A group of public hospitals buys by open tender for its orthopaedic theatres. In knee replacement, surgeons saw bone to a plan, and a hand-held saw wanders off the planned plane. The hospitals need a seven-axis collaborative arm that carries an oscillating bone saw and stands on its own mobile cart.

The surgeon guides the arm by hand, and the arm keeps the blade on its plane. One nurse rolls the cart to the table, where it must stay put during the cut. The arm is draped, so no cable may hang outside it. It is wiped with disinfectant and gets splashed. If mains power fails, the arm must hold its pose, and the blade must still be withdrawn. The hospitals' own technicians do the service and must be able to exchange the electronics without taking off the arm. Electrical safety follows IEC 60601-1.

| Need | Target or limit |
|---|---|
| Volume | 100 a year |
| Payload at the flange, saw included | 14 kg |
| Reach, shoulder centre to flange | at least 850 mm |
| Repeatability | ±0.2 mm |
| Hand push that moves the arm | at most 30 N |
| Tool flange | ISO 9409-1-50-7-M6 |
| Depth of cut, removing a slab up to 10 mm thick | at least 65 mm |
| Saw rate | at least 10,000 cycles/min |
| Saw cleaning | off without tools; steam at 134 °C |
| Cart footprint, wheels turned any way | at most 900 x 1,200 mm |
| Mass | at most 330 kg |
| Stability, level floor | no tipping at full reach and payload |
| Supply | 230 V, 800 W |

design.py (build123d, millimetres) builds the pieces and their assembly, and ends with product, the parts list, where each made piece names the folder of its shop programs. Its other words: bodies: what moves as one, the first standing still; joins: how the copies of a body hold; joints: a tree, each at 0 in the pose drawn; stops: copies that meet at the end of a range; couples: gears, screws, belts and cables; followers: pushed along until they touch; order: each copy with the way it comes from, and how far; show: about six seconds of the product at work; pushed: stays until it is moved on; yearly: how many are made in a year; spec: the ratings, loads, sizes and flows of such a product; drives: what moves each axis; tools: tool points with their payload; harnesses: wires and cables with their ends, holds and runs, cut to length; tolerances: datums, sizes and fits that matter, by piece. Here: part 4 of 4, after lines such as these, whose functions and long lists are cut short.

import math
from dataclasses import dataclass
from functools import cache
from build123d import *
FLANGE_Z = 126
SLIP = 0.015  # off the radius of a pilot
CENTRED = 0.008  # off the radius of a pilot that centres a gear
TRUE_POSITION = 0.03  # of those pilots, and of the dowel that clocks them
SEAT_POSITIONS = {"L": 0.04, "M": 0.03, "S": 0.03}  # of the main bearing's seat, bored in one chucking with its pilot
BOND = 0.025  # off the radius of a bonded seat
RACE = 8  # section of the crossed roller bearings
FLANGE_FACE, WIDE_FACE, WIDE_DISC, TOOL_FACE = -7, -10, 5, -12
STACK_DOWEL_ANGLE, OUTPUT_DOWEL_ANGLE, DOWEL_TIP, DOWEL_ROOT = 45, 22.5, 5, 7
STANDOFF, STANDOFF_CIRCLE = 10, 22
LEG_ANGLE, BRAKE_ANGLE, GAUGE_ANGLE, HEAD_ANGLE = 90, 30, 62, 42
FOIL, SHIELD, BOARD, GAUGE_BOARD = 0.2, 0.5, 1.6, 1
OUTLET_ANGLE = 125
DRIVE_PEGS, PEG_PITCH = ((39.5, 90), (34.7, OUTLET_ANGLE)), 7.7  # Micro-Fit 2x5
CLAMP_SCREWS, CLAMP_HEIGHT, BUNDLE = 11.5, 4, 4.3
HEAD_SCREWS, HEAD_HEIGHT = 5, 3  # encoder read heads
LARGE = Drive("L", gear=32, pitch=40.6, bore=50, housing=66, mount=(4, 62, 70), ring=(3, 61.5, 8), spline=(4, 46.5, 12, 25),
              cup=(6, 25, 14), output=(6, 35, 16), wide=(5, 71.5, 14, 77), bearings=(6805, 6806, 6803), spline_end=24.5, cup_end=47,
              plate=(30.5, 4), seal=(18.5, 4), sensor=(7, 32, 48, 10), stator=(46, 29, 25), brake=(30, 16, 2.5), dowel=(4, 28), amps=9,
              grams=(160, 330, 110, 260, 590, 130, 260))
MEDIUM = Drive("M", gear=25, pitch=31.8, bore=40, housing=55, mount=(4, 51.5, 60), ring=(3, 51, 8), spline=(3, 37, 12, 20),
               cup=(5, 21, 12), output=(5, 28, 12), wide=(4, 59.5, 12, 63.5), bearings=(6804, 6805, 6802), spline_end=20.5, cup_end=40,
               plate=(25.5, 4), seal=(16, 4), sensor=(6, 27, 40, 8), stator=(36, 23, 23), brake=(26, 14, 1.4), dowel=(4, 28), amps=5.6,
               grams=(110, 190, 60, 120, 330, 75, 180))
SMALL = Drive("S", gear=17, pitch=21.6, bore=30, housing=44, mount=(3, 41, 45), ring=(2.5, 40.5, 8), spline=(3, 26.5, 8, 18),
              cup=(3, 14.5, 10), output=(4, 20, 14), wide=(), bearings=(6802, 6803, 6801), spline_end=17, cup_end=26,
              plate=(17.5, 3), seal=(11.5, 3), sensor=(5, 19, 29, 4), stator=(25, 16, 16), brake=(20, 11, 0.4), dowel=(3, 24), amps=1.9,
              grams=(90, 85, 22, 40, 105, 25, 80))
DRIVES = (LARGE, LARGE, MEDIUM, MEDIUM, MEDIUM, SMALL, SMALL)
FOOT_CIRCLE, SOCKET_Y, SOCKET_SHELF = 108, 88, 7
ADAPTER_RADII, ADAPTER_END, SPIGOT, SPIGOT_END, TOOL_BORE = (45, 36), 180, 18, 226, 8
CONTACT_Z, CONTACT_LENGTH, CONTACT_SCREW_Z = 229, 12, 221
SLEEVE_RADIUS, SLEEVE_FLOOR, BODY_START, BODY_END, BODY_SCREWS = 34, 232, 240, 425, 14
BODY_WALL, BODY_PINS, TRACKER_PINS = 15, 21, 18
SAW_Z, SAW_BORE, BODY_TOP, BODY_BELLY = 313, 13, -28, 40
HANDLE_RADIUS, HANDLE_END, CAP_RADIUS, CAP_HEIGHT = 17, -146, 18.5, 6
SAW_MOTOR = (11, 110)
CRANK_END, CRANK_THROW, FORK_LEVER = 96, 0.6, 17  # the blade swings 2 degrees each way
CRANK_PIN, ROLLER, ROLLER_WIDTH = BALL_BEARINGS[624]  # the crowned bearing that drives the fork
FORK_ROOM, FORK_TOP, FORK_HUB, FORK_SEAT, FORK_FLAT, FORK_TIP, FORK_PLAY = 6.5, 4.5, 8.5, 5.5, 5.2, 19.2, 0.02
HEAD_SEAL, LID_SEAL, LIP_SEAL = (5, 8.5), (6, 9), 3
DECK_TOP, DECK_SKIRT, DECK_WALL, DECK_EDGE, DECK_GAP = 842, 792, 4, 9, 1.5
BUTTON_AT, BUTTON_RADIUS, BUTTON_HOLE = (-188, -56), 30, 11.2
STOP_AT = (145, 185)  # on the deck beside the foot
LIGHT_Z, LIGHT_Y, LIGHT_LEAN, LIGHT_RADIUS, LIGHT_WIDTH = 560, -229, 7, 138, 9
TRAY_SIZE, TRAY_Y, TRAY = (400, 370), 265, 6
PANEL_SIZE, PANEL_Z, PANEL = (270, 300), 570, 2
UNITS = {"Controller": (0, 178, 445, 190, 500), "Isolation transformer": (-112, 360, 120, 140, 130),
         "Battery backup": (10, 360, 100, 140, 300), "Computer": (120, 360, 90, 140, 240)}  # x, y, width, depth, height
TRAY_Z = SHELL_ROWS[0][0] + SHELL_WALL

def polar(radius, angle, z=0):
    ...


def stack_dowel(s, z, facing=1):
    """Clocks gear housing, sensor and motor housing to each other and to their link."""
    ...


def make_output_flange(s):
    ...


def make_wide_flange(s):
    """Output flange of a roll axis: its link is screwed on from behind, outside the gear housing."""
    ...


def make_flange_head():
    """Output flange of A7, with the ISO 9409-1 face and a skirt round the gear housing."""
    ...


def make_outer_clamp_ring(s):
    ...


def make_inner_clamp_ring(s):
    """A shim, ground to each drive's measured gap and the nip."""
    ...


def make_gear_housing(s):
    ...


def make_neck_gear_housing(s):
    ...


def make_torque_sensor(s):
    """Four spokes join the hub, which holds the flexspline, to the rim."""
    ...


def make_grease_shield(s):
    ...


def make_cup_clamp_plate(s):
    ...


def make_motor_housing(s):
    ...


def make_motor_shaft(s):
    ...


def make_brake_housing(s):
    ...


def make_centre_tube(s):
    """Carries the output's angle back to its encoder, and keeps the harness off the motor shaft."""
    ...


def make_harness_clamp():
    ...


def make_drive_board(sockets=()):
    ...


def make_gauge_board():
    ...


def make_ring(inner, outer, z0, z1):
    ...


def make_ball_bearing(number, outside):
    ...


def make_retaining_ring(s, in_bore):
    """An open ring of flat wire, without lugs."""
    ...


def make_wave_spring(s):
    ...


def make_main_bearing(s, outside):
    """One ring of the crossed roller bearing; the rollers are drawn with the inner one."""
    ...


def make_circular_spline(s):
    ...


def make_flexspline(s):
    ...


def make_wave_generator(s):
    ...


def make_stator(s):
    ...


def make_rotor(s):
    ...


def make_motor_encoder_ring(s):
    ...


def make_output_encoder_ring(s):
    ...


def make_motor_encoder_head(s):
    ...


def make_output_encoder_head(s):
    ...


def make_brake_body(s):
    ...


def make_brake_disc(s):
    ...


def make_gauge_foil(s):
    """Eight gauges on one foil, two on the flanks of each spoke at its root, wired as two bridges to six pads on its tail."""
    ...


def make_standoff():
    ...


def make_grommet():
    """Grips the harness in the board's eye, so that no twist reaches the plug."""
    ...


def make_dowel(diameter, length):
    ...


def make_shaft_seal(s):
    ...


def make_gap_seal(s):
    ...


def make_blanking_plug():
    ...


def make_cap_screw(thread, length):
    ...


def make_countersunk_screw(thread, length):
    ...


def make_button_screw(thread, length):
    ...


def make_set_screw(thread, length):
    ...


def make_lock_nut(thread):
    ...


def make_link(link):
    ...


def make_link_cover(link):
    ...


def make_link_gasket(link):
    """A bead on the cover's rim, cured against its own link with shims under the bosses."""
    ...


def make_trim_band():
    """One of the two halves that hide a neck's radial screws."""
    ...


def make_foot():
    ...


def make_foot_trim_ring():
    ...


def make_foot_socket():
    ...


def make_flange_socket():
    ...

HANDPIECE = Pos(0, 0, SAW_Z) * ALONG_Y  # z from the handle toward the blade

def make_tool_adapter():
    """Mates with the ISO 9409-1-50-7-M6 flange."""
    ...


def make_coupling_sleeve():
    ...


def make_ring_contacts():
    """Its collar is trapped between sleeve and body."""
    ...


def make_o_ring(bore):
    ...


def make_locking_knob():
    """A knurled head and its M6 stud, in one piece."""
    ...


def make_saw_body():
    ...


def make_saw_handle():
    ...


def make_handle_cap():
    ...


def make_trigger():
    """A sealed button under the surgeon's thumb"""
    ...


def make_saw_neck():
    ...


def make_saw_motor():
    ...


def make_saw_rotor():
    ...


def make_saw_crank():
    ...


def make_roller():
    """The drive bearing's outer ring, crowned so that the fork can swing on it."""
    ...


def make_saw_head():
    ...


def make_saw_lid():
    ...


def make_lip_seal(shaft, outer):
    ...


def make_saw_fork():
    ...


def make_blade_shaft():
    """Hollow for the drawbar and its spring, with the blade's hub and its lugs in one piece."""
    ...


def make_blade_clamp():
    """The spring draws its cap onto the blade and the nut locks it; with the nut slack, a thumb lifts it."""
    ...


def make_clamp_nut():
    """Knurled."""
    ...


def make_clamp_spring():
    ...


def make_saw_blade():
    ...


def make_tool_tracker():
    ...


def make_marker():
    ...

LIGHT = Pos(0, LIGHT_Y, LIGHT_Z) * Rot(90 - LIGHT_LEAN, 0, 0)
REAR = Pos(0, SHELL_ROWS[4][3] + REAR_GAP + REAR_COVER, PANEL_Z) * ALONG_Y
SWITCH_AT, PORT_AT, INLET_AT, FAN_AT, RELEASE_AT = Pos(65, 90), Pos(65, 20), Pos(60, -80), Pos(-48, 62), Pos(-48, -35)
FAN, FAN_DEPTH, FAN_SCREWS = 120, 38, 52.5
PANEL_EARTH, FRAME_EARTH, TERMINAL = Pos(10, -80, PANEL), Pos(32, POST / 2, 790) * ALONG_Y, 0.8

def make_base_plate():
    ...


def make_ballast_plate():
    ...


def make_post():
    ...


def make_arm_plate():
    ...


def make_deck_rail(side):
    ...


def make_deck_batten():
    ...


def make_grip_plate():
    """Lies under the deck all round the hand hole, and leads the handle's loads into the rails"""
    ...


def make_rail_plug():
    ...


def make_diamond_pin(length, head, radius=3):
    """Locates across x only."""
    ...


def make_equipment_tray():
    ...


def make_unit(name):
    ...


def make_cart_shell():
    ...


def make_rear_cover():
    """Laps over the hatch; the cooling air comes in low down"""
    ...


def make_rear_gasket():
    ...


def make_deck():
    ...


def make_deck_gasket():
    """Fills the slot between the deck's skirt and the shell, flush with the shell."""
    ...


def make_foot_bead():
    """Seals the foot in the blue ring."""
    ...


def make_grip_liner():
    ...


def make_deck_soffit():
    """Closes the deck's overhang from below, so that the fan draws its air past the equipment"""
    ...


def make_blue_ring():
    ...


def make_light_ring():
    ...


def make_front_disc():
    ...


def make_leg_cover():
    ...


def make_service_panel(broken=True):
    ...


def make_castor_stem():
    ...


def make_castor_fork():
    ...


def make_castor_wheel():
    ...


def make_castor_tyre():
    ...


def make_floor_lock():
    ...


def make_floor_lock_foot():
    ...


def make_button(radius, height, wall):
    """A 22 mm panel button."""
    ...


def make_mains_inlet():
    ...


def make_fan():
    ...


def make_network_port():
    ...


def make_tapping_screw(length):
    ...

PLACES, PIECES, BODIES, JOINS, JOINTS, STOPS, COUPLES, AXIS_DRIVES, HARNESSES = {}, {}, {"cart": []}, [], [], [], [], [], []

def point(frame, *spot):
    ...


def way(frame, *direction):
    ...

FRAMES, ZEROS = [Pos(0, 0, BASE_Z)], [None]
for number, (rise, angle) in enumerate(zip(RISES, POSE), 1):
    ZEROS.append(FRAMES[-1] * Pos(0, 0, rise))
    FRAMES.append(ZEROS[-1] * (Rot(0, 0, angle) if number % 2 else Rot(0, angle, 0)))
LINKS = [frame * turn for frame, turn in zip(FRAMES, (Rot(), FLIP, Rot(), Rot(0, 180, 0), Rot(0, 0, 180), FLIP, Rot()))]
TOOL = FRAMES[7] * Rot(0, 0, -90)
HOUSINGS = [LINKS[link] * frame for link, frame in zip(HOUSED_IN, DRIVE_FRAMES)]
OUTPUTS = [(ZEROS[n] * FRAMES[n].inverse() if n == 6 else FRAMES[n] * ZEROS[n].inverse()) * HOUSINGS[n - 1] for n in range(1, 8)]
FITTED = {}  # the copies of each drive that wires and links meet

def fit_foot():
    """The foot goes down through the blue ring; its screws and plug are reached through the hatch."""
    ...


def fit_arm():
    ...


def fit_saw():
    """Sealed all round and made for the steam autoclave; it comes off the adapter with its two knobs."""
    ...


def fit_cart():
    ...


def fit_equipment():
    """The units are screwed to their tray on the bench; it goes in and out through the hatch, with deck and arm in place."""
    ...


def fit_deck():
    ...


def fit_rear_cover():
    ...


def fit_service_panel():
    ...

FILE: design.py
ORDER = [*fit_cart(), *fit_deck(), *fit_foot(), *fit_arm(), *fit_saw(), *fit_equipment(), *fit_rear_cover(), *fit_service_panel()]


# ================================================================ wiring
# Rails: 230 V 4 A from the inlet through the isolation transformer and the battery backup to controller and computer.
#        48 V, 9 A lasting and 20 A at peak, from the controller through the foot's socket and from board to board (J1 in, J2 out) to the saw.
#        The controller's chopper takes the braking energy, and holds this rail under 52 V.
#        +48V_AUX, 1.1 A, feeds the brakes and each board's own 12 V and 3.3 V; it stays on through a stop, and so do encoders, torque sensors and bus.
#        24 V 0.6 A from the controller to fan, light ring, deck button and the two stop channels.
#        Each brake has a 0.5 A fuse, and the saw a slow 3 A fuse.
# Frame and service panel have earth wires of their own. PE runs with the bus to a standoff of every board, and on to the saw motor's case;
# the controller earths the 48 V return, so a wire that touches metal blows its fuse.
# The power switch works the battery backup's remote input, which cuts both its outputs. The network port leads to the camera and screen's cart.
# BUS_A and BUS_B (RS-485) are a twisted pair all the way: without a jacket in the arm, and in a screen of their own in the cart.
# Each drive: motor on J3, brake on J4, motor encoder on J5, output encoder on J6, torque sensor on J7 (A7: J8 to J12 of the wrist board).
# The stop button opens both channels of the controller's safety relay, which feeds STOP1 and STOP2. Either cuts the brakes' coils and the saw
# at once; the motors hold the arm until the bridges lose their gate supply 0.2 to 0.4 s later, and the controller drops +48V after 0.5 s.
# The brake release feeds STOP1 and STOP2 past the relay while it is held and +48V is off. Each board then shorts its motor's windings as a damper,
# and opens its brake only while the torque sensor feels a hand push the arm; this needs no bus.
# TOOL_FEED passes two switches in series, one for each contact of the trigger; the wrist board reads the voltage behind each before every start.
BUS_NETS = ("+48V", "+48V", "BUS_A", "STOP1", "+48V_AUX", "GND", "GND", "BUS_B", "STOP2", "PE")
BUS_GAUGES = {"+48V": 20, "GND": 20, "PE": 20, "+48V_AUX": 24, "STOP1": 26, "STOP2": 26}
TOOL_NETS = ("TOOL_FEED", "TRIGGER1", "GND", "TRIGGER2", "PE")
LEAD_NETS = {"motor": ("U", "V", "W"), "brake": ("BRAKE_FEED", "BRAKE"), "motor encoder": ("+3V3", "GND", "ENC_A", "ENC_B", "ENC_Z"),
             "output encoder": ("+3V3", "GND", "CLOCK", "MISO", "MOSI", "SELECT"), "torque": ("+3V3", "GND", "TORQUE_A", "TORQUE_B")}
LEAD_SOCKETS = {"motor": (36.5, 152), "brake": (38.5, 108), "motor encoder": (38.5, 44), "output encoder": (38, 25), "torque": (38.5, GAUGE_ANGLE + 1)}
WRIST_SOCKETS = {"motor": (29.5, -1), "brake": (16, -3), "motor encoder": (-15.8, -3.2), "output encoder": (-28.3, -1), "torque": (15, 3.6)}
TOOL_SOCKET, WRIST_INLET = (-17.5, 3.9), (2.5, 36)
COLOURS = {"+48V": "red", "GND": "black", "+3V3": "orange", "BUS_A": "white", "BUS_B": "blue", "STOP1": "yellow", "STOP2": "violet",
           "L": "brown", "N": "blue", "PE": "green-yellow", "+24V": "red", "TOOL_FEED": "red", "BRAKE_FEED": "red", "TRIGGER1": "white", "TRIGGER2": "blue",
           "+48V_AUX": "orange"}


def board_net(net, suffix):
    return net if net in ("+48V", "+3V3", "GND", "CLOCK", "MISO", "MOSI") else net + suffix


def end(copy, by, frame, at, out, row=None, **words):
    return {"on": copy, "by": by, "at": point(frame, *at), "out": way(frame, *out), **({"row": way(frame, *row)} if row else {}), **words}


def lead_exits(s):
    """Where each lead leaves its part, and which way."""
    motor, brake = LEAD_SOCKETS["motor"][1] + 32, LEAD_SOCKETS["brake"][1]
    return {"motor": ("stator", polar((s.brake[0] + s.stator[0] - 1) / 2, motor, s.stator_end), (0, 0, 1), polar(1, motor + 90)),
            "brake": ("brake", polar(s.brake[0], brake + 10, s.brake_front + 3), polar(1, brake + 10), polar(1, brake + 100)),
            "motor encoder": ("motor_head", polar(s.brake[0] + 5, HEAD_ANGLE, s.stator_end + HEAD_HEIGHT), (0, 0, 1), polar(1, HEAD_ANGLE + 90)),
            "output encoder": ("output_head", (s.brake[0] + 4.5, 0, s.back), (0, 0, -1), (0, 1, 0))}


def wire_drive(n):
    """The five leads of drive An."""
    s, at, parts, board = DRIVES[n - 1], HOUSINGS[n - 1], FITTED[n], FITTED[min(n, 6)]
    for k, ((lead, nets), length) in enumerate(zip(LEAD_NETS.items(), LEAD_LENGTHS["A7" if n == 7 else s.tag])):
        if lead == "torque":
            start, spot = {"board": parts["gauges"], "ref": "J1"}, polar(s.sleeve + 3, GAUGE_ANGLE, s.stator_end)
        else:
            part, spot, out, row = lead_exits(s)[lead]
            start = end(parts[part], "lead", at, spot, out, row, pitch=2 if lead == "motor" else 0.9)
        via = {"torque": [point(at, spot)], "output encoder": [point(at, polar(s.brake[0] / 2 + 21, 13, s.back - 11))]}.get(lead, [])
        if n == 7:
            x, y = WRIST_SOCKETS[lead]
            via = [point(at, polar(s.sleeve + 1, 14, s.back - 9))] if lead == "output encoder" else via
            via += [point(LINKS[6], (x - Vector(spot).X) / 2, 31, 30), point(LINKS[6], x, 35, 9 - y)]
        size = {"L": "AWG18", "M": "AWG20", "S": "AWG24"}[s.tag] if lead == "motor" else "AWG28" if lead == "brake" else "AWG30"
        amps, colours = {"motor": s.amps, "brake": 0.13}.get(lead, 0.03), ("brown", "grey", "white", "blue", "violet", "pink")
        names = [net if n < 7 or board_net(net, "_7") == net else f"{net}>{net}_7" for net in nets]
        HARNESSES.append({"name": f"A{n} {lead}", "after": board["last"], "ends": {"part": start, "board": {"board": board["board"], "ref": f"J{k + (8 if n == 7 else 3)}"}},
                          "runs": [["part", length, *via, "board"]],
                          "wires": [[net, f"part.{pin}", f"board.{pin}", f"{size} PTFE {COLOURS.get(net, colours[pin - 1])}", amps] for pin, net in enumerate(names, 1)]})


def over_board(n, angle):
    """From the board's plug in a bow to its grommet."""
    return point(HOUSINGS[n - 1], polar(8, angle, DRIVES[n - 1].board + 10))


def grommet_hold(n):
    return {"by": FITTED[n]["grommet"], "at": point(HOUSINGS[n - 1], 0, 0, DRIVES[n - 1].board + BOARD / 2), "along": way(HOUSINGS[n - 1], 0, 0, 1)}


def twist_length(n):
    """The joint's twist is spread between grommet and clamp."""
    return round(DRIVES[n - 1].board - (WIDE_FACE if n % 2 else FLANGE_FACE)) + 5


def clamp_hold(n):
    return {"by": FITTED[n]["clamp"], "at": point(FITTED[n]["face"], 0, 0, CLAMP_HEIGHT / 2), "along": way(FITTED[n]["face"], 0, 0, 1)}


def wire_link(n):
    """From drive An's board through its centre tube and link n to the next board."""
    holds = {"eye": grommet_hold(n), "clamp": clamp_hold(n)}
    runs = [["out", BOW_LENGTH, over_board(n, OUTLET_ANGLE), "eye", twist_length(n), "clamp"],
            {"via": ["clamp", BUS_LENGTHS[n], *(point(LINKS[n], 0, y, z) for y, z in BUS_WAYS[n]), "wrist" if n == 5 else "in"], "cover": "twisted"}]
    if n == 5:
        holds |= {"wrist": {**clamp_hold(6), "after": "@wrist"}, "wrist eye": {**grommet_hold(6), "after": "@wrist"}}
        runs += [["wrist", twist_length(6), "wrist eye", WRIST_BOW, point(HOUSINGS[5], Vector(WRIST_INLET) / 2 + (0, 0, SMALL.board + 32)), "in"]]
    HARNESSES.append({"name": f"Link {n} bus", "after": FITTED[n]["last"], "holds": holds, "runs": runs,
                      "ends": {"out": {"board": FITTED[n]["board"], "ref": "J2", "fitted_in_place": True, "keyed": "faces the bore"},
                               "in": {"board": FITTED[n + 1]["board"], "ref": "J1", "fitted_in_place": True, **BUS_PLUGGED[n]}},
                      **bus_wires("out", "in", (8, 6, 4, 3.5, 3)[n - 1])})


def bus_cores(amps, pair):
    """The data pair's two cores, or the eight others."""
    loads = {"+48V": amps / 2, "GND": amps / 2, "+48V_AUX": 1.1, "PE": 0}
    return [[net, str(pin), str(pin), COLOURS[net], loads.get(net, 0.05)] for pin, net in enumerate(BUS_NETS, 1) if net.startswith("BUS") == pair]


def bus_wires(start, finish, amps):
    return {"wires": [[net, f"{start}.{pin}", f"{finish}.{pin}", f"AWG{BUS_GAUGES[net]} PTFE flex {colour}", load] for net, pin, _, colour, load in bus_cores(amps, False)],
            "cables": [{"kind": "1x2xAWG28 twisted pair, thin-wall PTFE robot cable", "d": 1.4, "from": start, "to": finish, "cores": bus_cores(amps, True)}]}


def tool_wires(start, finish):
    return [[net, f"{start}.{pin}", f"{finish}.{pin}", f"AWG{26 if signal else 22} PTFE flex {COLOURS[net]}", 0.05 if signal else 1.7 * (net != "PE")]
            for pin, net in enumerate(TOOL_NETS, 1) for signal in ["TRIGGER" in net]]


def unit_socket(name, by, x, y=0):
    """A socket in the top of one of the cart's units."""
    middle_x, middle_y, _, _, height = UNITS[name]
    return end(f"{name}-1", by, Pos(middle_x, middle_y, TRAY_Z + TRAY), (x, y, height), (0, 0, 1), (1, 0, 0))


def controller_socket(by, x, z):
    """All lie in the rear face, which the hatch lays open."""
    _, y, _, depth, _ = UNITS["Controller"]
    return end("Controller-1", by, Pos(), (x, y + depth / 2, z), (0, 1, 0), (1, 0, 0))


def cart_cable(name, start, finish, kind, diameter, nets, amps, via=(), after="Cap screw M8x25-1"):
    cores = {"cores": [[net, str(pin), str(pin), COLOURS.get(net, "grey"), amps] for pin, net in enumerate(nets, 1)]}
    HARNESSES.append({"name": name, "after": after, "ends": {"a": start, "b": finish}, "runs": [["a", CART_LENGTHS[name], *map(list, via), "b"]],
                      "cables": [{"kind": kind, "d": diameter, "from": "a", "to": "b", **(cores if nets else {"amps": amps})}]})


def earth_wire(name, start, finish, after):
    HARNESSES.append({"name": name, "after": after, "ends": {"a": start, "b": finish}, "runs": [["a", CART_LENGTHS[name], "b"]],
                      "wires": [["PE", "a.1", "b.1", "1.5 mm2 green-yellow"]]})


# Cut lengths between plugs and clamps, and the way (y, z) that the fitter leads each bus through its link
LEAD_LENGTHS = {"L": (42, 32, 31, 41, 64), "M": (40, 33, 31, 41, 59), "S": (40, 34, 31, 42, 49), "A7": (85, 65, 65, 85, 90)}
BUS_LENGTHS, BOW_LENGTH, WRIST_BOW = {1: 230, 2: 160, 3: 210, 4: 150, 5: 210}, 30, 70
CART_LENGTHS = {"Mains lead": 260, "Isolated supply": 375, "Controller supply": 155, "Computer supply": 255, "Network": 195, "Arm cable": 510,
                "Stop line": 330, "Fan lead": 520, "Deck button lead": 640, "Light lead": 800, "Switch lead": 360, "Navigation link": 420, "Foot bus": 60,
                "Release lead": 330, "Adapter lead": 110, "Frame earth": 130, "Panel earth": 110}
BUS_WAYS = {1: ((3, 175), (30, 140), (62, 105), (80, 78)), 2: ((66, 4), (78, 25), (78, 65), (67, 116)), 3: ((5, 148), (35, 118), (68, 90), (83, 68)),
            4: ((54, 4), (68, 25), (72, 70), (68, 103)), 5: ((4, 143), (28, 127), (55, 105), (73, 78), (86, 58), (90, 40), (92, 18), (89, 5))}
BUS_PLUGGED = {1: {}, 2: {"after": "@link 3 unit"}, 3: {}, 4: {"after": "@link 5 unit"}, 5: {"after": "@wrist"}}
for number in range(1, 8):
    wire_drive(number)
for number in range(1, 6):
    wire_link(number)
HARNESSES += [
    {"name": "Arm cable", "after": "Cap screw M8x25-1",
     "ends": {"a": controller_socket("M23 10", -185, 610), "b": end("Foot socket-1", "M23 10", FRAMES[0], (0, SOCKET_Y, -20), (0, 0, -1), exit=[0, 1, 0])},
     "runs": [{"via": ["a", CART_LENGTHS["Arm cable"], [-120, 425, 680], [-45, 350, 760], [-8, 240, 775], "b"], "cover": "braid"}],
     "cables": [{"kind": kind, "d": diameter, "from": "a", "to": "b", "cores": bus_cores(9, pair)}
                for kind, diameter, pair in (("8x1.0 screened cable", 9, False), ("1x2xAWG26 screened twisted pair", 3, True))]},
    {"name": "Foot bus", "after": "Cap screw M4x30-1", **bus_wires("socket", "board", 9),
     "ends": {"socket": end("Foot socket-1", "lead", FRAMES[0], (0, SOCKET_Y, 10), (0, 0, 1), (1, 0, 0), pitch=1.8), "board": {"board": FITTED[1]["board"], "ref": "J1"}},
     "runs": [["socket", CART_LENGTHS["Foot bus"], point(FRAMES[0], 0, SOCKET_Y - 8, 34), "board"]]},
    {"name": "Tool lines", "after": FITTED[6]["last"], "wires": tool_wires("board", "socket"),
     "ends": {"board": {"board": FITTED[6]["board"], "ref": "J2", "fitted_in_place": True},
              "socket": end("Flange socket-1", "lead", OUTPUTS[6], (0, 0, FLANGE_FACE + 6), (0, 0, 1), (1, 0, 0), pitch=1)},
     "holds": {"tie": {"tie": FITTED[7]["post"], "at": point(LINKS[6], -4.3, STANDOFF_CIRCLE, 32), "along": way(LINKS[6], 0, 1, 0)}},
     "runs": [["board", 55, *(point(LINKS[6], *spot) for spot in ((-14, 38, 4), (-8, 36, 20))), "tie",
               106, *(point(LINKS[6], *spot) for spot in ((-1, 9, 27.5), (0, 0, 35), (0, 0, 70))), "socket"]]},
    {"name": "Adapter lead", "after": "Blanking plug-1", "wires": tool_wires("plug", "contacts"),
     "runs": [["plug", CART_LENGTHS["Adapter lead"], *(point(TOOL, polar(TOOL_BORE - 2, 90 * k, FLANGE_Z + 46 + 4 * k)) for k in range(10)), "contacts"]],
     "ends": {"plug": end("Flange socket-1", "push-pull 5", TOOL, (0, 0, FLANGE_Z), (0, 0, 1), (1, 0, 0)),
              "contacts": end("Spring contacts-1", "solder", TOOL, (0, 0, CONTACT_Z - CONTACT_LENGTH), (0, 0, -1), (1, 0, 0), pitch=2)}},
    {"name": "Saw lead", "after": "@handpiece",
     "wires": [["TOOL_FEED", "contacts.1", "motor.1", "AWG22 PTFE red", 1.7], ["GND", "contacts.3", "motor.2", "AWG22 PTFE black", 1.7],
               ["PE", "contacts.5", "motor.3", "AWG22 PTFE green-yellow"],
               *([net, f"contacts.{pin}", f"trigger.{pin - 1}", f"AWG30 PTFE {COLOURS[net]}", 0.01] for pin, net in enumerate(TOOL_NETS[1:4], 2))],
     "ends": {"contacts": end("Ring contacts-1", "solder", TOOL, (0, 0, BODY_START + BODY_WALL), (0, 0, 1), (1, 0, 0), pitch=2),
              "motor": end("Saw motor-1", "lead", TOOL, (0, 12, SAW_Z - SAW_MOTOR[0]), (0, 0, -1), (0, 1, 0), pitch=1.5),
              "trigger": end("Trigger-1", "solder", TOOL, (0, HANDLE_END - CAP_HEIGHT + 22, SAW_Z), (0, 1, 0), (1, 0, 0), pitch=2)},
     "holds": {"fork": {"at": point(TOOL, 14, 8, BODY_START + 42), "along": way(TOOL, 0, -1, 0)}},
     "runs": [["contacts", 85, point(TOOL, -14, 8, BODY_START + 32), point(TOOL, 0, 28, BODY_START + 38), "fork"],
              ["fork", 60, point(TOOL, 2, -8, BODY_START + 42), "motor"],
              ["fork", 230, *(point(TOOL, 0, y, SAW_Z - SAW_BORE + 1) for y in (-12, -50, -86)),
               *(point(TOOL * HANDPIECE, polar(9, 90 * k, -92 - 4 * k)) for k in range(7)), "trigger"]]}]
earth_wire("Panel earth", end("Mains inlet-1", "spade 6.3", REAR * INLET_AT, (0, -17, PANEL - 40), (0, 0, -1)),
           end("Earth stud-1", "ring M4", REAR * PANEL_EARTH, (0, 0, -PANEL), (0, -1, 0), (0, 0, -1)), "Lock nut M4-1")
earth_wire("Frame earth", unit_socket("Controller", "spade 6.3", 35, -30), end("Post-1", "ring M4", FRAME_EARTH, (0, 0, 0), (0, 1, 0), (0, 0, 1)), "Cap screw M4x8-1")
MAINS = ("3x1.0 mains cable", 7, ("L", "N", "PE"))
cart_cable("Mains lead", end("Mains inlet-1", "lead", REAR * INLET_AT, (0, 0, PANEL - 40), (0, 0, -1)), unit_socket("Isolation transformer", "C13", -25), *MAINS, 4, [(-120, 400, 530)])
cart_cable("Isolated supply", unit_socket("Isolation transformer", "C13", 25, -30), unit_socket("Battery backup", "C13", -25, -30), *MAINS, 4, [(-55, 330, 680)])
cart_cable("Controller supply", unit_socket("Battery backup", "C13", -20, 45), controller_socket("C13", -10, 710), *MAINS, 3.5)
cart_cable("Computer supply", unit_socket("Battery backup", "C13", 25, 20), unit_socket("Computer", "C13", 10, 20), *MAINS, 0.6, [(85, 380, 670)])
cart_cable("Network", unit_socket("Computer", "RJ45", 20, 55), controller_socket("RJ45", 170, 640), "Cat6", 5.5, (), 0.05)
cart_cable("Stop line", end("Stop button-1", "lead", Pos(*STOP_AT, DECK_TOP - DECK_WALL), (0, 11, -27), (0, 1, 0)), controller_socket("Micro-Fit 2x2", 150, 700),
           "4x0.25 cable", 4.5, ("+24V", "STOP1", "+24V", "STOP2"), 0.05, [(150, 300, 795), (150, 345, 745)])
cart_cable("Release lead", end("Brake release-1", "lead", REAR * RELEASE_AT, (0, 0, -35), (0, 0, -1)), controller_socket("JST XH 4", 110, 700),
           "4x0.25 cable", 4.5, ("+24V", "RELEASE1", "+24V", "RELEASE2"), 0.05, [(70, 455, 570), (110, 420, 680)])
cart_cable("Fan lead", end("Fan-1", "lead", REAR * FAN_AT, (0, 0, -FAN_DEPTH), (0, 0, -1)), controller_socket("JST XH 2", 70, 735), "2x0.25 cable", 3.5, ("+24V", "GND"), 0.25, [(200, 385, 700)])
cart_cable("Switch lead", end("Power switch-1", "lead", REAR * SWITCH_AT, (0, 0, -35), (0, 0, -1)), unit_socket("Battery backup", "pluggable 3.81 2", 30, -45),
           "2x0.25 cable", 3.5, ("REMOTE", "GND"), 0.05, [(-60, 400, 730), (20, 330, 690)])
cart_cable("Navigation link", end("Network port-1", "RJ45", REAR * PORT_AT, (0, 0, PANEL - 30), (0, 0, -1)), unit_socket("Computer", "RJ45", -20, -40), "Cat6", 5.5, (), 0.05,
           [(-50, 440, 690), (60, 400, 720), (100, 325, 620)])
cart_cable("Deck button lead", end("Deck button-1", "lead", Pos(*BUTTON_AT, DECK_TOP - DECK_WALL), (0, 0, -35), (0, 0, -1)),
           controller_socket("Micro-Fit 2x1", -170, 700), "2x0.25 cable", 3.5, ("+24V", "START"), 0.05, [(-185, 60, 765), (-180, 280, 765), (-172, 330, 735)])
cart_cable("Light lead", end("LED ring-1", "lead", LIGHT, (8 - LIGHT_RADIUS, 0, -15), (0, 0, -1)), controller_socket("JST VH 2", -130, 715),
           "2x0.25 cable", 3.5, ("+24V", "GND"), 0.25, [(-135, 50, 765), (-135, 280, 765), (-132, 330, 745)])


def in_line(s, face, *seats):
    """A piece of the stack seats on its face at this z; its seats (radius, z, fit, any band of their own) and its dowel hole lie true to the first seat."""
    features = [{"at": [0, -radius, z], "size": fit, "position": band[0] if band else TRUE_POSITION} for radius, z, fit, *band in seats]
    hole = point(stack_dowel(s, face)[0], 0, 0, 0)
    return {"general": "ISO 2768-fH", "datums": [[0, 1 - s.housing, face], features[0]["at"]],
            "features": [*features, {"at": hole, "d": s.dowel[0], "position": TRUE_POSITION}]}


def drive_tolerances(s):
    """The chain of pilots that centres the flexspline and the wave generator in the circular spline."""
    return {f"Gear housing {s.tag}": in_line(s, s.gear_end, (s.bore + 5, s.gear_end - 2, "H6"), (s.bore + RACE, RACE / 2, "H7", SEAT_POSITIONS[s.tag])),
            f"Torque sensor {s.tag}": in_line(s, s.gear_end, (s.bore + 5 - CENTRED, s.gear_end - 1, "h6"), (s.recess - CENTRED, s.motor_front + 1, "h6"),
                                              (s.shaft + 2.5, s.cup_end + 2, "H6")),
            f"Motor housing {s.tag}": in_line(s, s.motor_front, (s.recess, s.motor_front + 1, "H6"), (s.wall_seat + SLIP, s.wall_bearing + 2, "H6"))}


TOLERANCES = {name: sheet for s in (LARGE, MEDIUM, SMALL) for name, sheet in drive_tolerances(s).items()}
TOLERANCES["Neck gear housing M"] = TOLERANCES["Gear housing M"]
TOLERANCES["Saw fork"] = {"general": "ISO 2768-mK", "datums": [[FORK_SEAT + 0.7, 0, -FORK_ROOM], [FORK_SEAT, 0, 0]],
                          "features": [{"at": [-FORK_LEVER, side * (ROLLER + FORK_PLAY), 0], "place": 0.005, "ra": 0.2} for side in (-1, 1)]}


def copies(name, piece):
    return [place * piece for place in PLACES[name]]


if __name__ == "__main__":
    assembly = Compound(children=[
        *copies("Arm plate", make_arm_plate()),  # Arm plate
        *copies("Ballast plate", make_ballast_plate()),  # Ballast plate
        *copies("Base plate", make_base_plate()),  # Base plate
        *copies("Blade clamp", make_blade_clamp()),  # Blade clamp
        *copies("Blade shaft", make_blade_shaft()),  # Blade shaft
        *copies("Blue ring", make_blue_ring()),  # Blue ring
        *copies("Brake housing L", make_brake_housing(LARGE)),  # Brake housing L
        *copies("Brake housing M", make_brake_housing(MEDIUM)),  # Brake housing M
        *copies("Brake housing S", make_brake_housing(SMALL)),  # Brake housing S
        *copies("Cart shell", make_cart_shell()),  # Cart shell
        *copies("Centre tube L", make_centre_tube(LARGE)),  # Centre tube L
        *copies("Centre tube M", make_centre_tube(MEDIUM)),  # Centre tube M
        *copies("Centre tube S", make_centre_tube(SMALL)),  # Centre tube S
        *copies("Clamp nut", make_clamp_nut()),  # Clamp nut
        *copies("Clamp spring", make_clamp_spring()),  # Clamp spring
        *copies("Coupling sleeve", make_coupling_sleeve()),  # Coupling sleeve
        *copies("Cup clamp plate L", make_cup_clamp_plate(LARGE)),  # Cup clamp plate L
        *copies("Cup clamp plate M", make_cup_clamp_plate(MEDIUM)),  # Cup clamp plate M
        *copies("Cup clamp plate S", make_cup_clamp_plate(SMALL)),  # Cup clamp plate S
        *copies("Deck", make_deck()),  # Deck
        *copies("Deck batten", make_deck_batten()),  # Deck batten
        *copies("Drive board", make_drive_board(DRIVE_PEGS)),  # Drive board
        *copies("Equipment tray", make_equipment_tray()),  # Equipment tray
        *copies("Flange head", make_flange_head()),  # Flange head
        *copies("Foot", make_foot()),  # Foot
        *copies("Foot trim ring", make_foot_trim_ring()),  # Foot trim ring
        *copies("Front disc", make_front_disc()),  # Front disc
        *copies("Gauge board", make_gauge_board()),  # Gauge board
        *copies("Gear housing L", make_gear_housing(LARGE)),  # Gear housing L
        *copies("Gear housing M", make_gear_housing(MEDIUM)),  # Gear housing M
        *copies("Gear housing S", make_gear_housing(SMALL)),  # Gear housing S
        *copies("Grease shield L", make_grease_shield(LARGE)),  # Grease shield L
        *copies("Grease shield M", make_grease_shield(MEDIUM)),  # Grease shield M
        *copies("Grease shield S", make_grease_shield(SMALL)),  # Grease shield S
        *copies("Grip liner", make_grip_liner()),  # Grip liner
        *copies("Grip plate", make_grip_plate()),  # Grip plate
        *copies("Handle cap", make_handle_cap()),  # Handle cap
        *copies("Harness clamp", make_harness_clamp()),  # Harness clamp
        *copies("Inner clamp ring L", make_inner_clamp_ring(LARGE)),  # Inner clamp ring L
        *copies("Inner clamp ring M", make_inner_clamp_ring(MEDIUM)),  # Inner clamp ring M
        *copies("Inner clamp ring S", make_inner_clamp_ring(SMALL)),  # Inner clamp ring S
        *copies("Left deck rail", make_deck_rail(-1)),  # Left deck rail
        *copies("Leg cover", make_leg_cover()),  # Leg cover
        *copies("Light ring", make_light_ring()),  # Light ring
        *copies("Link 1", make_link(1)),  # Link 1
        *copies("Link 2", make_link(2)),  # Link 2
        *copies("Link 2 cover", make_link_cover(2)),  # Link 2 cover
        *copies("Link 3", make_link(3)),  # Link 3
        *copies("Link 4", make_link(4)),  # Link 4
        *copies("Link 4 cover", make_link_cover(4)),  # Link 4 cover
        *copies("Link 5", make_link(5)),  # Link 5
        *copies("Link 5 cover", make_link_cover(5)),  # Link 5 cover
        *copies("Link 6", make_link(6)),  # Link 6
        *copies("Link 6 cover", make_link_cover(6)),  # Link 6 cover
        *copies("Locking knob", make_locking_knob()),  # Locking knob
        *copies("Motor housing L", make_motor_housing(LARGE)),  # Motor housing L
        *copies("Motor housing M", make_motor_housing(MEDIUM)),  # Motor housing M
        *copies("Motor housing S", make_motor_housing(SMALL)),  # Motor housing S
        *copies("Motor shaft L", make_motor_shaft(LARGE)),  # Motor shaft L
        *copies("Motor shaft M", make_motor_shaft(MEDIUM)),  # Motor shaft M
        *copies("Motor shaft S", make_motor_shaft(SMALL)),  # Motor shaft S
        *copies("Neck gear housing M", make_neck_gear_housing(MEDIUM)),  # Neck gear housing M
        *copies("Outer clamp ring L", make_outer_clamp_ring(LARGE)),  # Outer clamp ring L
        *copies("Outer clamp ring M", make_outer_clamp_ring(MEDIUM)),  # Outer clamp ring M
        *copies("Outer clamp ring S", make_outer_clamp_ring(SMALL)),  # Outer clamp ring S
        *copies("Output flange L", make_output_flange(LARGE)),  # Output flange L
        *copies("Output flange M", make_output_flange(MEDIUM)),  # Output flange M
        *copies("Output flange S", make_output_flange(SMALL)),  # Output flange S
        *copies("Post", make_post()),  # Post
        *copies("Rear cover", make_rear_cover()),  # Rear cover
        *copies("Right deck rail", make_deck_rail(1)),  # Right deck rail
        *copies("Saw blade", make_saw_blade()),  # Saw blade
        *copies("Saw body", make_saw_body()),  # Saw body
        *copies("Saw crank", make_saw_crank()),  # Saw crank
        *copies("Saw fork", make_saw_fork()),  # Saw fork
        *copies("Saw handle", make_saw_handle()),  # Saw handle
        *copies("Saw head", make_saw_head()),  # Saw head
        *copies("Saw lid", make_saw_lid()),  # Saw lid
        *copies("Saw neck", make_saw_neck()),  # Saw neck
        *copies("Service panel", make_service_panel()),  # Service panel
        *copies("Tool adapter", make_tool_adapter()),  # Tool adapter
        *copies("Tool tracker", make_tool_tracker()),  # Tool tracker
        *copies("Torque sensor L", make_torque_sensor(LARGE)),  # Torque sensor L
        *copies("Torque sensor M", make_torque_sensor(MEDIUM)),  # Torque sensor M
        *copies("Torque sensor S", make_torque_sensor(SMALL)),  # Torque sensor S
        *copies("Trim band", make_trim_band()),  # Trim band
        *copies("Wide flange L", make_wide_flange(LARGE)),  # Wide flange L
        *copies("Wide flange M", make_wide_flange(MEDIUM)),  # Wide flange M
        *copies("Wrist board", make_drive_board()),  # Wrist board
        *copies("Battery backup", make_unit("Battery backup")),  # Battery backup
        *copies("Bearing 624 inner", make_ball_bearing(624, outside=False)),  # Bearing 624 inner
        *copies("Bearing 624 outer", make_roller()),  # Bearing 624 outer
        *copies("Bearing 6700 inner", make_ball_bearing(6700, outside=False)),  # Bearing 6700 inner
        *copies("Bearing 6700 outer", make_ball_bearing(6700, outside=True)),  # Bearing 6700 outer
        *copies("Bearing 6701 inner", make_ball_bearing(6701, outside=False)),  # Bearing 6701 inner
        *copies("Bearing 6701 outer", make_ball_bearing(6701, outside=True)),  # Bearing 6701 outer
        *copies("Bearing 6801 inner", make_ball_bearing(6801, outside=False)),  # Bearing 6801 inner
        *copies("Bearing 6801 outer", make_ball_bearing(6801, outside=True)),  # Bearing 6801 outer
        *copies("Bearing 6802 inner", make_ball_bearing(6802, outside=False)),  # Bearing 6802 inner
        *copies("Bearing 6802 outer", make_ball_bearing(6802, outside=True)),  # Bearing 6802 outer
        *copies("Bearing 6803 inner", make_ball_bearing(6803, outside=False)),  # Bearing 6803 inner
        *copies("Bearing 6803 outer", make_ball_bearing(6803, outside=True)),  # Bearing 6803 outer
        *copies("Bearing 6804 inner", make_ball_bearing(6804, outside=False)),  # Bearing 6804 inner
        *copies("Bearing 6804 outer", make_ball_bearing(6804, outside=True)),  # Bearing 6804 outer
        *copies("Bearing 6805 inner", make_ball_bearing(6805, outside=False)),  # Bearing 6805 inner
        *copies("Bearing 6805 outer", make_ball_bearing(6805, outside=True)),  # Bearing 6805 outer
        *copies("Bearing 6806 inner", make_ball_bearing(6806, outside=False)),  # Bearing 6806 inner
        *copies("Bearing 6806 outer", make_ball_bearing(6806, outside=True)),  # Bearing 6806 outer
        *copies("Bearing 686 inner", make_ball_bearing(686, outside=False)),  # Bearing 686 inner
        *copies("Bearing 686 outer", make_ball_bearing(686, outside=True)),  # Bearing 686 outer
        *copies("Blanking plug", make_blanking_plug()),  # Blanking plug
        *copies("Body pin", make_diamond_pin(DOWEL_TIP + DOWEL_ROOT, DOWEL_TIP, 2)),  # Body pin
        *copies("Bore retaining ring L", make_retaining_ring(LARGE, in_bore=True)),  # Bore retaining ring L
        *copies("Bore retaining ring M", make_retaining_ring(MEDIUM, in_bore=True)),  # Bore retaining ring M
        *copies("Bore retaining ring S", make_retaining_ring(SMALL, in_bore=True)),  # Bore retaining ring S
        *copies("Brake body L", make_brake_body(LARGE)),  # Brake body L
        *copies("Brake body M", make_brake_body(MEDIUM)),  # Brake body M
        *copies("Brake body S", make_brake_body(SMALL)),  # Brake body S

        *copies("Brake disc L", make_brake_disc(LARGE)),  # Brake disc L
        *copies("Brake disc M", make_brake_disc(MEDIUM)),  # Brake disc M
        *copies("Brake disc S", make_brake_disc(SMALL)),  # Brake disc S
        *copies("Brake release", make_button(16, 5, PANEL)),  # Brake release
        *copies("Button nut", make_ring(11, 14.5, -5, 0)),  # Button nut
        *copies("Castor fork", make_castor_fork()),  # Castor fork
        *copies("Castor stem", make_castor_stem()),  # Castor stem
        *copies("Castor tyre", make_castor_tyre()),  # Castor tyre
        *copies("Castor wheel", make_castor_wheel()),  # Castor wheel
        *copies("Circular spline 100 M", make_circular_spline(MEDIUM)),  # Circular spline 100 M
        *copies("Circular spline 160 L", make_circular_spline(LARGE)),  # Circular spline 160 L
        *copies("Circular spline 160 M", make_circular_spline(MEDIUM)),  # Circular spline 160 M
        *copies("Circular spline 160 S", make_circular_spline(SMALL)),  # Circular spline 160 S
        *copies("Computer", make_unit("Computer")),  # Computer
        *copies("Controller", make_unit("Controller")),  # Controller
        *copies("Deck button", make_button(BUTTON_RADIUS, 5, DECK_WALL)),  # Deck button
        *copies("Deck gasket", make_deck_gasket()),  # Deck gasket
        *copies("Deck soffit", make_deck_soffit()),  # Deck soffit
        *copies("Dowel 3x12", make_dowel(3, 12)),  # Dowel 3x12
        *copies("Dowel 3x24", make_dowel(3, 24)),  # Dowel 3x24
        *copies("Dowel 4x12", make_dowel(4, 12)),  # Dowel 4x12
        *copies("Dowel 4x22", make_dowel(4, 22)),  # Dowel 4x22
        *copies("Dowel 4x28", make_dowel(4, 28)),  # Dowel 4x28
        *copies("Dowel 6x20", make_dowel(6, 20)),  # Dowel 6x20
        *copies("Earth stud", make_ring(0, 2, 0, 10)),  # Earth stud
        *copies("Fan", make_fan()),  # Fan
        *copies("Flange pin", make_diamond_pin(14, 7)),  # Flange pin
        *copies("Flange socket", make_flange_socket()),  # Flange socket
        *copies("Flexspline 100 M", make_flexspline(MEDIUM)),  # Flexspline 100 M
        *copies("Flexspline 160 L", make_flexspline(LARGE)),  # Flexspline 160 L
        *copies("Flexspline 160 M", make_flexspline(MEDIUM)),  # Flexspline 160 M
        *copies("Flexspline 160 S", make_flexspline(SMALL)),  # Flexspline 160 S
        *copies("Floor lock", make_floor_lock()),  # Floor lock
        *copies("Floor lock foot", make_floor_lock_foot()),  # Floor lock foot
        *copies("Foot bead", make_foot_bead()),  # Foot bead
        *copies("Foot pin", make_diamond_pin(20, 8)),  # Foot pin
        *copies("Foot socket", make_foot_socket()),  # Foot socket
        *copies("Gap seal L", make_gap_seal(LARGE)),  # Gap seal L
        *copies("Gap seal M", make_gap_seal(MEDIUM)),  # Gap seal M
        *copies("Gap seal S", make_gap_seal(SMALL)),  # Gap seal S
        *copies("Grommet", make_grommet()),  # Grommet
        *copies("Head seal", make_lip_seal(*HEAD_SEAL)),  # Head seal
        *copies("Insert M4x5", make_ring(2, 2.5, -5, 0)),  # Insert M4x5
        *copies("Isolation transformer", make_unit("Isolation transformer")),  # Isolation transformer
        *copies("LED ring", make_ring(LIGHT_RADIUS - 13, LIGHT_RADIUS - 3, -15, -12)),  # LED ring
        *copies("Lid seal", make_lip_seal(*LID_SEAL)),  # Lid seal
        *copies("Link 2 gasket", make_link_gasket(2)),  # Link 2 gasket
        *copies("Link 4 gasket", make_link_gasket(4)),  # Link 4 gasket
        *copies("Link 5 gasket", make_link_gasket(5)),  # Link 5 gasket
        *copies("Link 6 gasket", make_link_gasket(6)),  # Link 6 gasket
        *copies("Lock nut M3", make_lock_nut(3)),  # Lock nut M3
        *copies("Lock nut M4", make_lock_nut(4)),  # Lock nut M4
        *copies("Main bearing inner L", make_main_bearing(LARGE, outside=False)),  # Main bearing inner L
        *copies("Main bearing inner M", make_main_bearing(MEDIUM, outside=False)),  # Main bearing inner M
        *copies("Main bearing inner S", make_main_bearing(SMALL, outside=False)),  # Main bearing inner S
        *copies("Main bearing outer L", make_main_bearing(LARGE, outside=True)),  # Main bearing outer L
        *copies("Main bearing outer M", make_main_bearing(MEDIUM, outside=True)),  # Main bearing outer M
        *copies("Main bearing outer S", make_main_bearing(SMALL, outside=True)),  # Main bearing outer S
        *copies("Mains inlet", make_mains_inlet()),  # Mains inlet
        *copies("Marker", make_marker()),  # Marker
        *copies("Motor encoder head L", make_motor_encoder_head(LARGE)),  # Motor encoder head L
        *copies("Motor encoder head M", make_motor_encoder_head(MEDIUM)),  # Motor encoder head M
        *copies("Motor encoder head S", make_motor_encoder_head(SMALL)),  # Motor encoder head S
        *copies("Motor encoder ring L", make_motor_encoder_ring(LARGE)),  # Motor encoder ring L
        *copies("Motor encoder ring M", make_motor_encoder_ring(MEDIUM)),  # Motor encoder ring M
        *copies("Motor encoder ring S", make_motor_encoder_ring(SMALL)),  # Motor encoder ring S
        *copies("Motor rotor L", make_rotor(LARGE)),  # Motor rotor L
        *copies("Motor rotor M", make_rotor(MEDIUM)),  # Motor rotor M
        *copies("Motor rotor S", make_rotor(SMALL)),  # Motor rotor S
        *copies("Motor stator L", make_stator(LARGE)),  # Motor stator L
        *copies("Motor stator M", make_stator(MEDIUM)),  # Motor stator M
        *copies("Motor stator S", make_stator(SMALL)),  # Motor stator S
        *copies("Network port", make_network_port()),  # Network port
        *copies("O-ring 13.5", make_o_ring(13.5)),  # O-ring 13.5
        *copies("O-ring 23.5", make_o_ring(23.5)),  # O-ring 23.5
        *copies("O-ring 25.5", make_o_ring(25.5)),  # O-ring 25.5
        *copies("O-ring 28.5", make_o_ring(28.5)),  # O-ring 28.5
        *copies("Output encoder head L", make_output_encoder_head(LARGE)),  # Output encoder head L
        *copies("Output encoder head M", make_output_encoder_head(MEDIUM)),  # Output encoder head M
        *copies("Output encoder head S", make_output_encoder_head(SMALL)),  # Output encoder head S
        *copies("Output encoder ring L", make_output_encoder_ring(LARGE)),  # Output encoder ring L
        *copies("Output encoder ring M", make_output_encoder_ring(MEDIUM)),  # Output encoder ring M
        *copies("Output encoder ring S", make_output_encoder_ring(SMALL)),  # Output encoder ring S
        *copies("Power switch", make_button(16, 5, PANEL)),  # Power switch
        *copies("Rail plug", make_rail_plug()),  # Rail plug
        *copies("Rear gasket", make_rear_gasket()),  # Rear gasket
        *copies("Ring contacts", make_ring_contacts()),  # Ring contacts
        *copies("Saw motor", make_saw_motor()),  # Saw motor
        *copies("Saw motor rotor", make_saw_rotor()),  # Saw motor rotor
        *copies("Shaft retaining ring L", make_retaining_ring(LARGE, in_bore=False)),  # Shaft retaining ring L
        *copies("Shaft retaining ring M", make_retaining_ring(MEDIUM, in_bore=False)),  # Shaft retaining ring M
        *copies("Shaft retaining ring S", make_retaining_ring(SMALL, in_bore=False)),  # Shaft retaining ring S
        *copies("Shaft seal L", make_shaft_seal(LARGE)),  # Shaft seal L
        *copies("Shaft seal M", make_shaft_seal(MEDIUM)),  # Shaft seal M
        *copies("Shaft seal S", make_shaft_seal(SMALL)),  # Shaft seal S
        *copies("Spring contacts", make_ring(0, TOOL_BORE - BOND, 0, CONTACT_LENGTH)),  # Spring contacts
        *copies("Standoff", make_standoff()),  # Standoff
        *copies("Stop button", make_button(20, 28, DECK_WALL)),  # Stop button
        *copies("Strain gauge foil L", make_gauge_foil(LARGE)),  # Strain gauge foil L
        *copies("Strain gauge foil M", make_gauge_foil(MEDIUM)),  # Strain gauge foil M
        *copies("Strain gauge foil S", make_gauge_foil(SMALL)),  # Strain gauge foil S
        *copies("Trigger", make_trigger()),  # Trigger
        *copies("Wave generator 100 M", make_wave_generator(MEDIUM)),  # Wave generator 100 M
        *copies("Wave generator 160 L", make_wave_generator(LARGE)),  # Wave generator 160 L
        *copies("Wave generator 160 M", make_wave_generator(MEDIUM)),  # Wave generator 160 M
        *copies("Wave generator 160 S", make_wave_generator(SMALL)),  # Wave generator 160 S
        *copies("Wave spring L", make_wave_spring(LARGE)),  # Wave spring L
        *copies("Wave spring M", make_wave_spring(MEDIUM)),  # Wave spring M
        *copies("Wave spring S", make_wave_spring(SMALL)),  # Wave spring S
        *copies("Button screw M3x10", make_button_screw(3, 10)),  # Button screw M3x10
        *copies("Button screw M3x6", make_button_screw(3, 6)),  # Button screw M3x6
        *copies("Button screw M4x12", make_button_screw(4, 12)),  # Button screw M4x12
        *copies("Button screw M4x8", make_button_screw(4, 8)),  # Button screw M4x8
        *copies("Cap screw M10x40", make_cap_screw(10, 40)),  # Cap screw M10x40
        *copies("Cap screw M12x40", make_cap_screw(12, 40)),  # Cap screw M12x40
        *copies("Cap screw M2.5x16", make_cap_screw(2.5, 16)),  # Cap screw M2.5x16
        *copies("Cap screw M2.5x6", make_cap_screw(2.5, 6)),  # Cap screw M2.5x6
        *copies("Cap screw M2.5x8", make_cap_screw(2.5, 8)),  # Cap screw M2.5x8
        *copies("Cap screw M2x6", make_cap_screw(2, 6)),  # Cap screw M2x6
        *copies("Cap screw M3x10", make_cap_screw(3, 10)),  # Cap screw M3x10
        *copies("Cap screw M3x12", make_cap_screw(3, 12)),  # Cap screw M3x12
        *copies("Cap screw M3x16", make_cap_screw(3, 16)),  # Cap screw M3x16
        *copies("Cap screw M3x18", make_cap_screw(3, 18)),  # Cap screw M3x18
        *copies("Cap screw M3x20", make_cap_screw(3, 20)),  # Cap screw M3x20
        *copies("Cap screw M3x45", make_cap_screw(3, 45)),  # Cap screw M3x45
        *copies("Cap screw M3x8", make_cap_screw(3, 8)),  # Cap screw M3x8
        *copies("Cap screw M4x12", make_cap_screw(4, 12)),  # Cap screw M4x12
        *copies("Cap screw M4x14", make_cap_screw(4, 14)),  # Cap screw M4x14
        *copies("Cap screw M4x16", make_cap_screw(4, 16)),  # Cap screw M4x16
        *copies("Cap screw M4x25", make_cap_screw(4, 25)),  # Cap screw M4x25
        *copies("Cap screw M4x30", make_cap_screw(4, 30)),  # Cap screw M4x30
        *copies("Cap screw M4x60", make_cap_screw(4, 60)),  # Cap screw M4x60
        *copies("Cap screw M4x70", make_cap_screw(4, 70)),  # Cap screw M4x70
        *copies("Cap screw M4x8", make_cap_screw(4, 8)),  # Cap screw M4x8
        *copies("Cap screw M5x12", make_cap_screw(5, 12)),  # Cap screw M5x12
        *copies("Cap screw M5x14", make_cap_screw(5, 14)),  # Cap screw M5x14
        *copies("Cap screw M5x8", make_cap_screw(5, 8)),  # Cap screw M5x8
        *copies("Cap screw M6x14", make_cap_screw(6, 14)),  # Cap screw M6x14
        *copies("Cap screw M6x16", make_cap_screw(6, 16)),  # Cap screw M6x16
        *copies("Cap screw M6x50", make_cap_screw(6, 50)),  # Cap screw M6x50
        *copies("Cap screw M8x12", make_cap_screw(8, 12)),  # Cap screw M8x12
        *copies("Cap screw M8x20", make_cap_screw(8, 20)),  # Cap screw M8x20
        *copies("Cap screw M8x25", make_cap_screw(8, 25)),  # Cap screw M8x25
        *copies("Countersunk screw M3x8", make_countersunk_screw(3, 8)),  # Countersunk screw M3x8
        *copies("Countersunk screw M5x12", make_countersunk_screw(5, 12)),  # Countersunk screw M5x12
        *copies("Countersunk screw M5x20", make_countersunk_screw(5, 20)),  # Countersunk screw M5x20
        *copies("Set screw M2x6", make_set_screw(2, 6)),  # Set screw M2x6
        *copies("Set screw M3x3", make_set_screw(3, 3)),  # Set screw M3x3
        *copies("Set screw M3x4", make_set_screw(3, 4)),  # Set screw M3x4
        *copies("Set screw M4x8", make_set_screw(4, 8)),  # Set screw M4x8
        *copies("Tapping screw 4.2x32", make_tapping_screw(32)),  # Tapping screw 4.2x32
    ])

product = {
    "name": "Knee surgery robot: seven-axis collaborative arm with a bone saw, on its cart",
    "yearly": 100,
    "pieces": PIECES,
    "bodies": BODIES,
    "joins": JOINS,
    "joints": JOINTS,
    "stops": STOPS,
    "couples": COUPLES,
    "followers": [{"joint": "blade", "between": ["Saw fork-1", "Bearing 624 outer-1"], "pushed": True}],
    "drives": AXIS_DRIVES,
    "tools": [{"on": "Flange head-1", "at": point(TOOL, 0, 0, FLANGE_Z), "payload_kg": 14}],  # the saw is part of that load
    "harnesses": HARNESSES,
    "tolerances": TOLERANCES,
    "order": ORDER,
    "show": [{"move": {"A1": 35, "A2": 10, "A3": -25, "A4": 15, "A5": 55, "A6": -30, "A7": -40}, "seconds": 1.5},
             {"move": {"A1": 10, "A2": 18, "A3": 0, "A4": 12, "A5": 30, "A6": -18, "A7": -22.5}, "seconds": 1},
             {"move": {"A2": 24, "A4": 15, "A6": -27, "saw": 3600}, "seconds": 2, "steady": True},
             {"move": {"A1": -30, "A2": -10, "A3": 25, "A4": -15, "A5": -20, "A6": 50, "A7": -180}, "seconds": 1.5},
             {"move": {f"A{n}": 0 for n in range(1, 8)}, "seconds": 1.5}],
    "spec": {"grams": 280000, "volts": 230, "watts": 800},
}
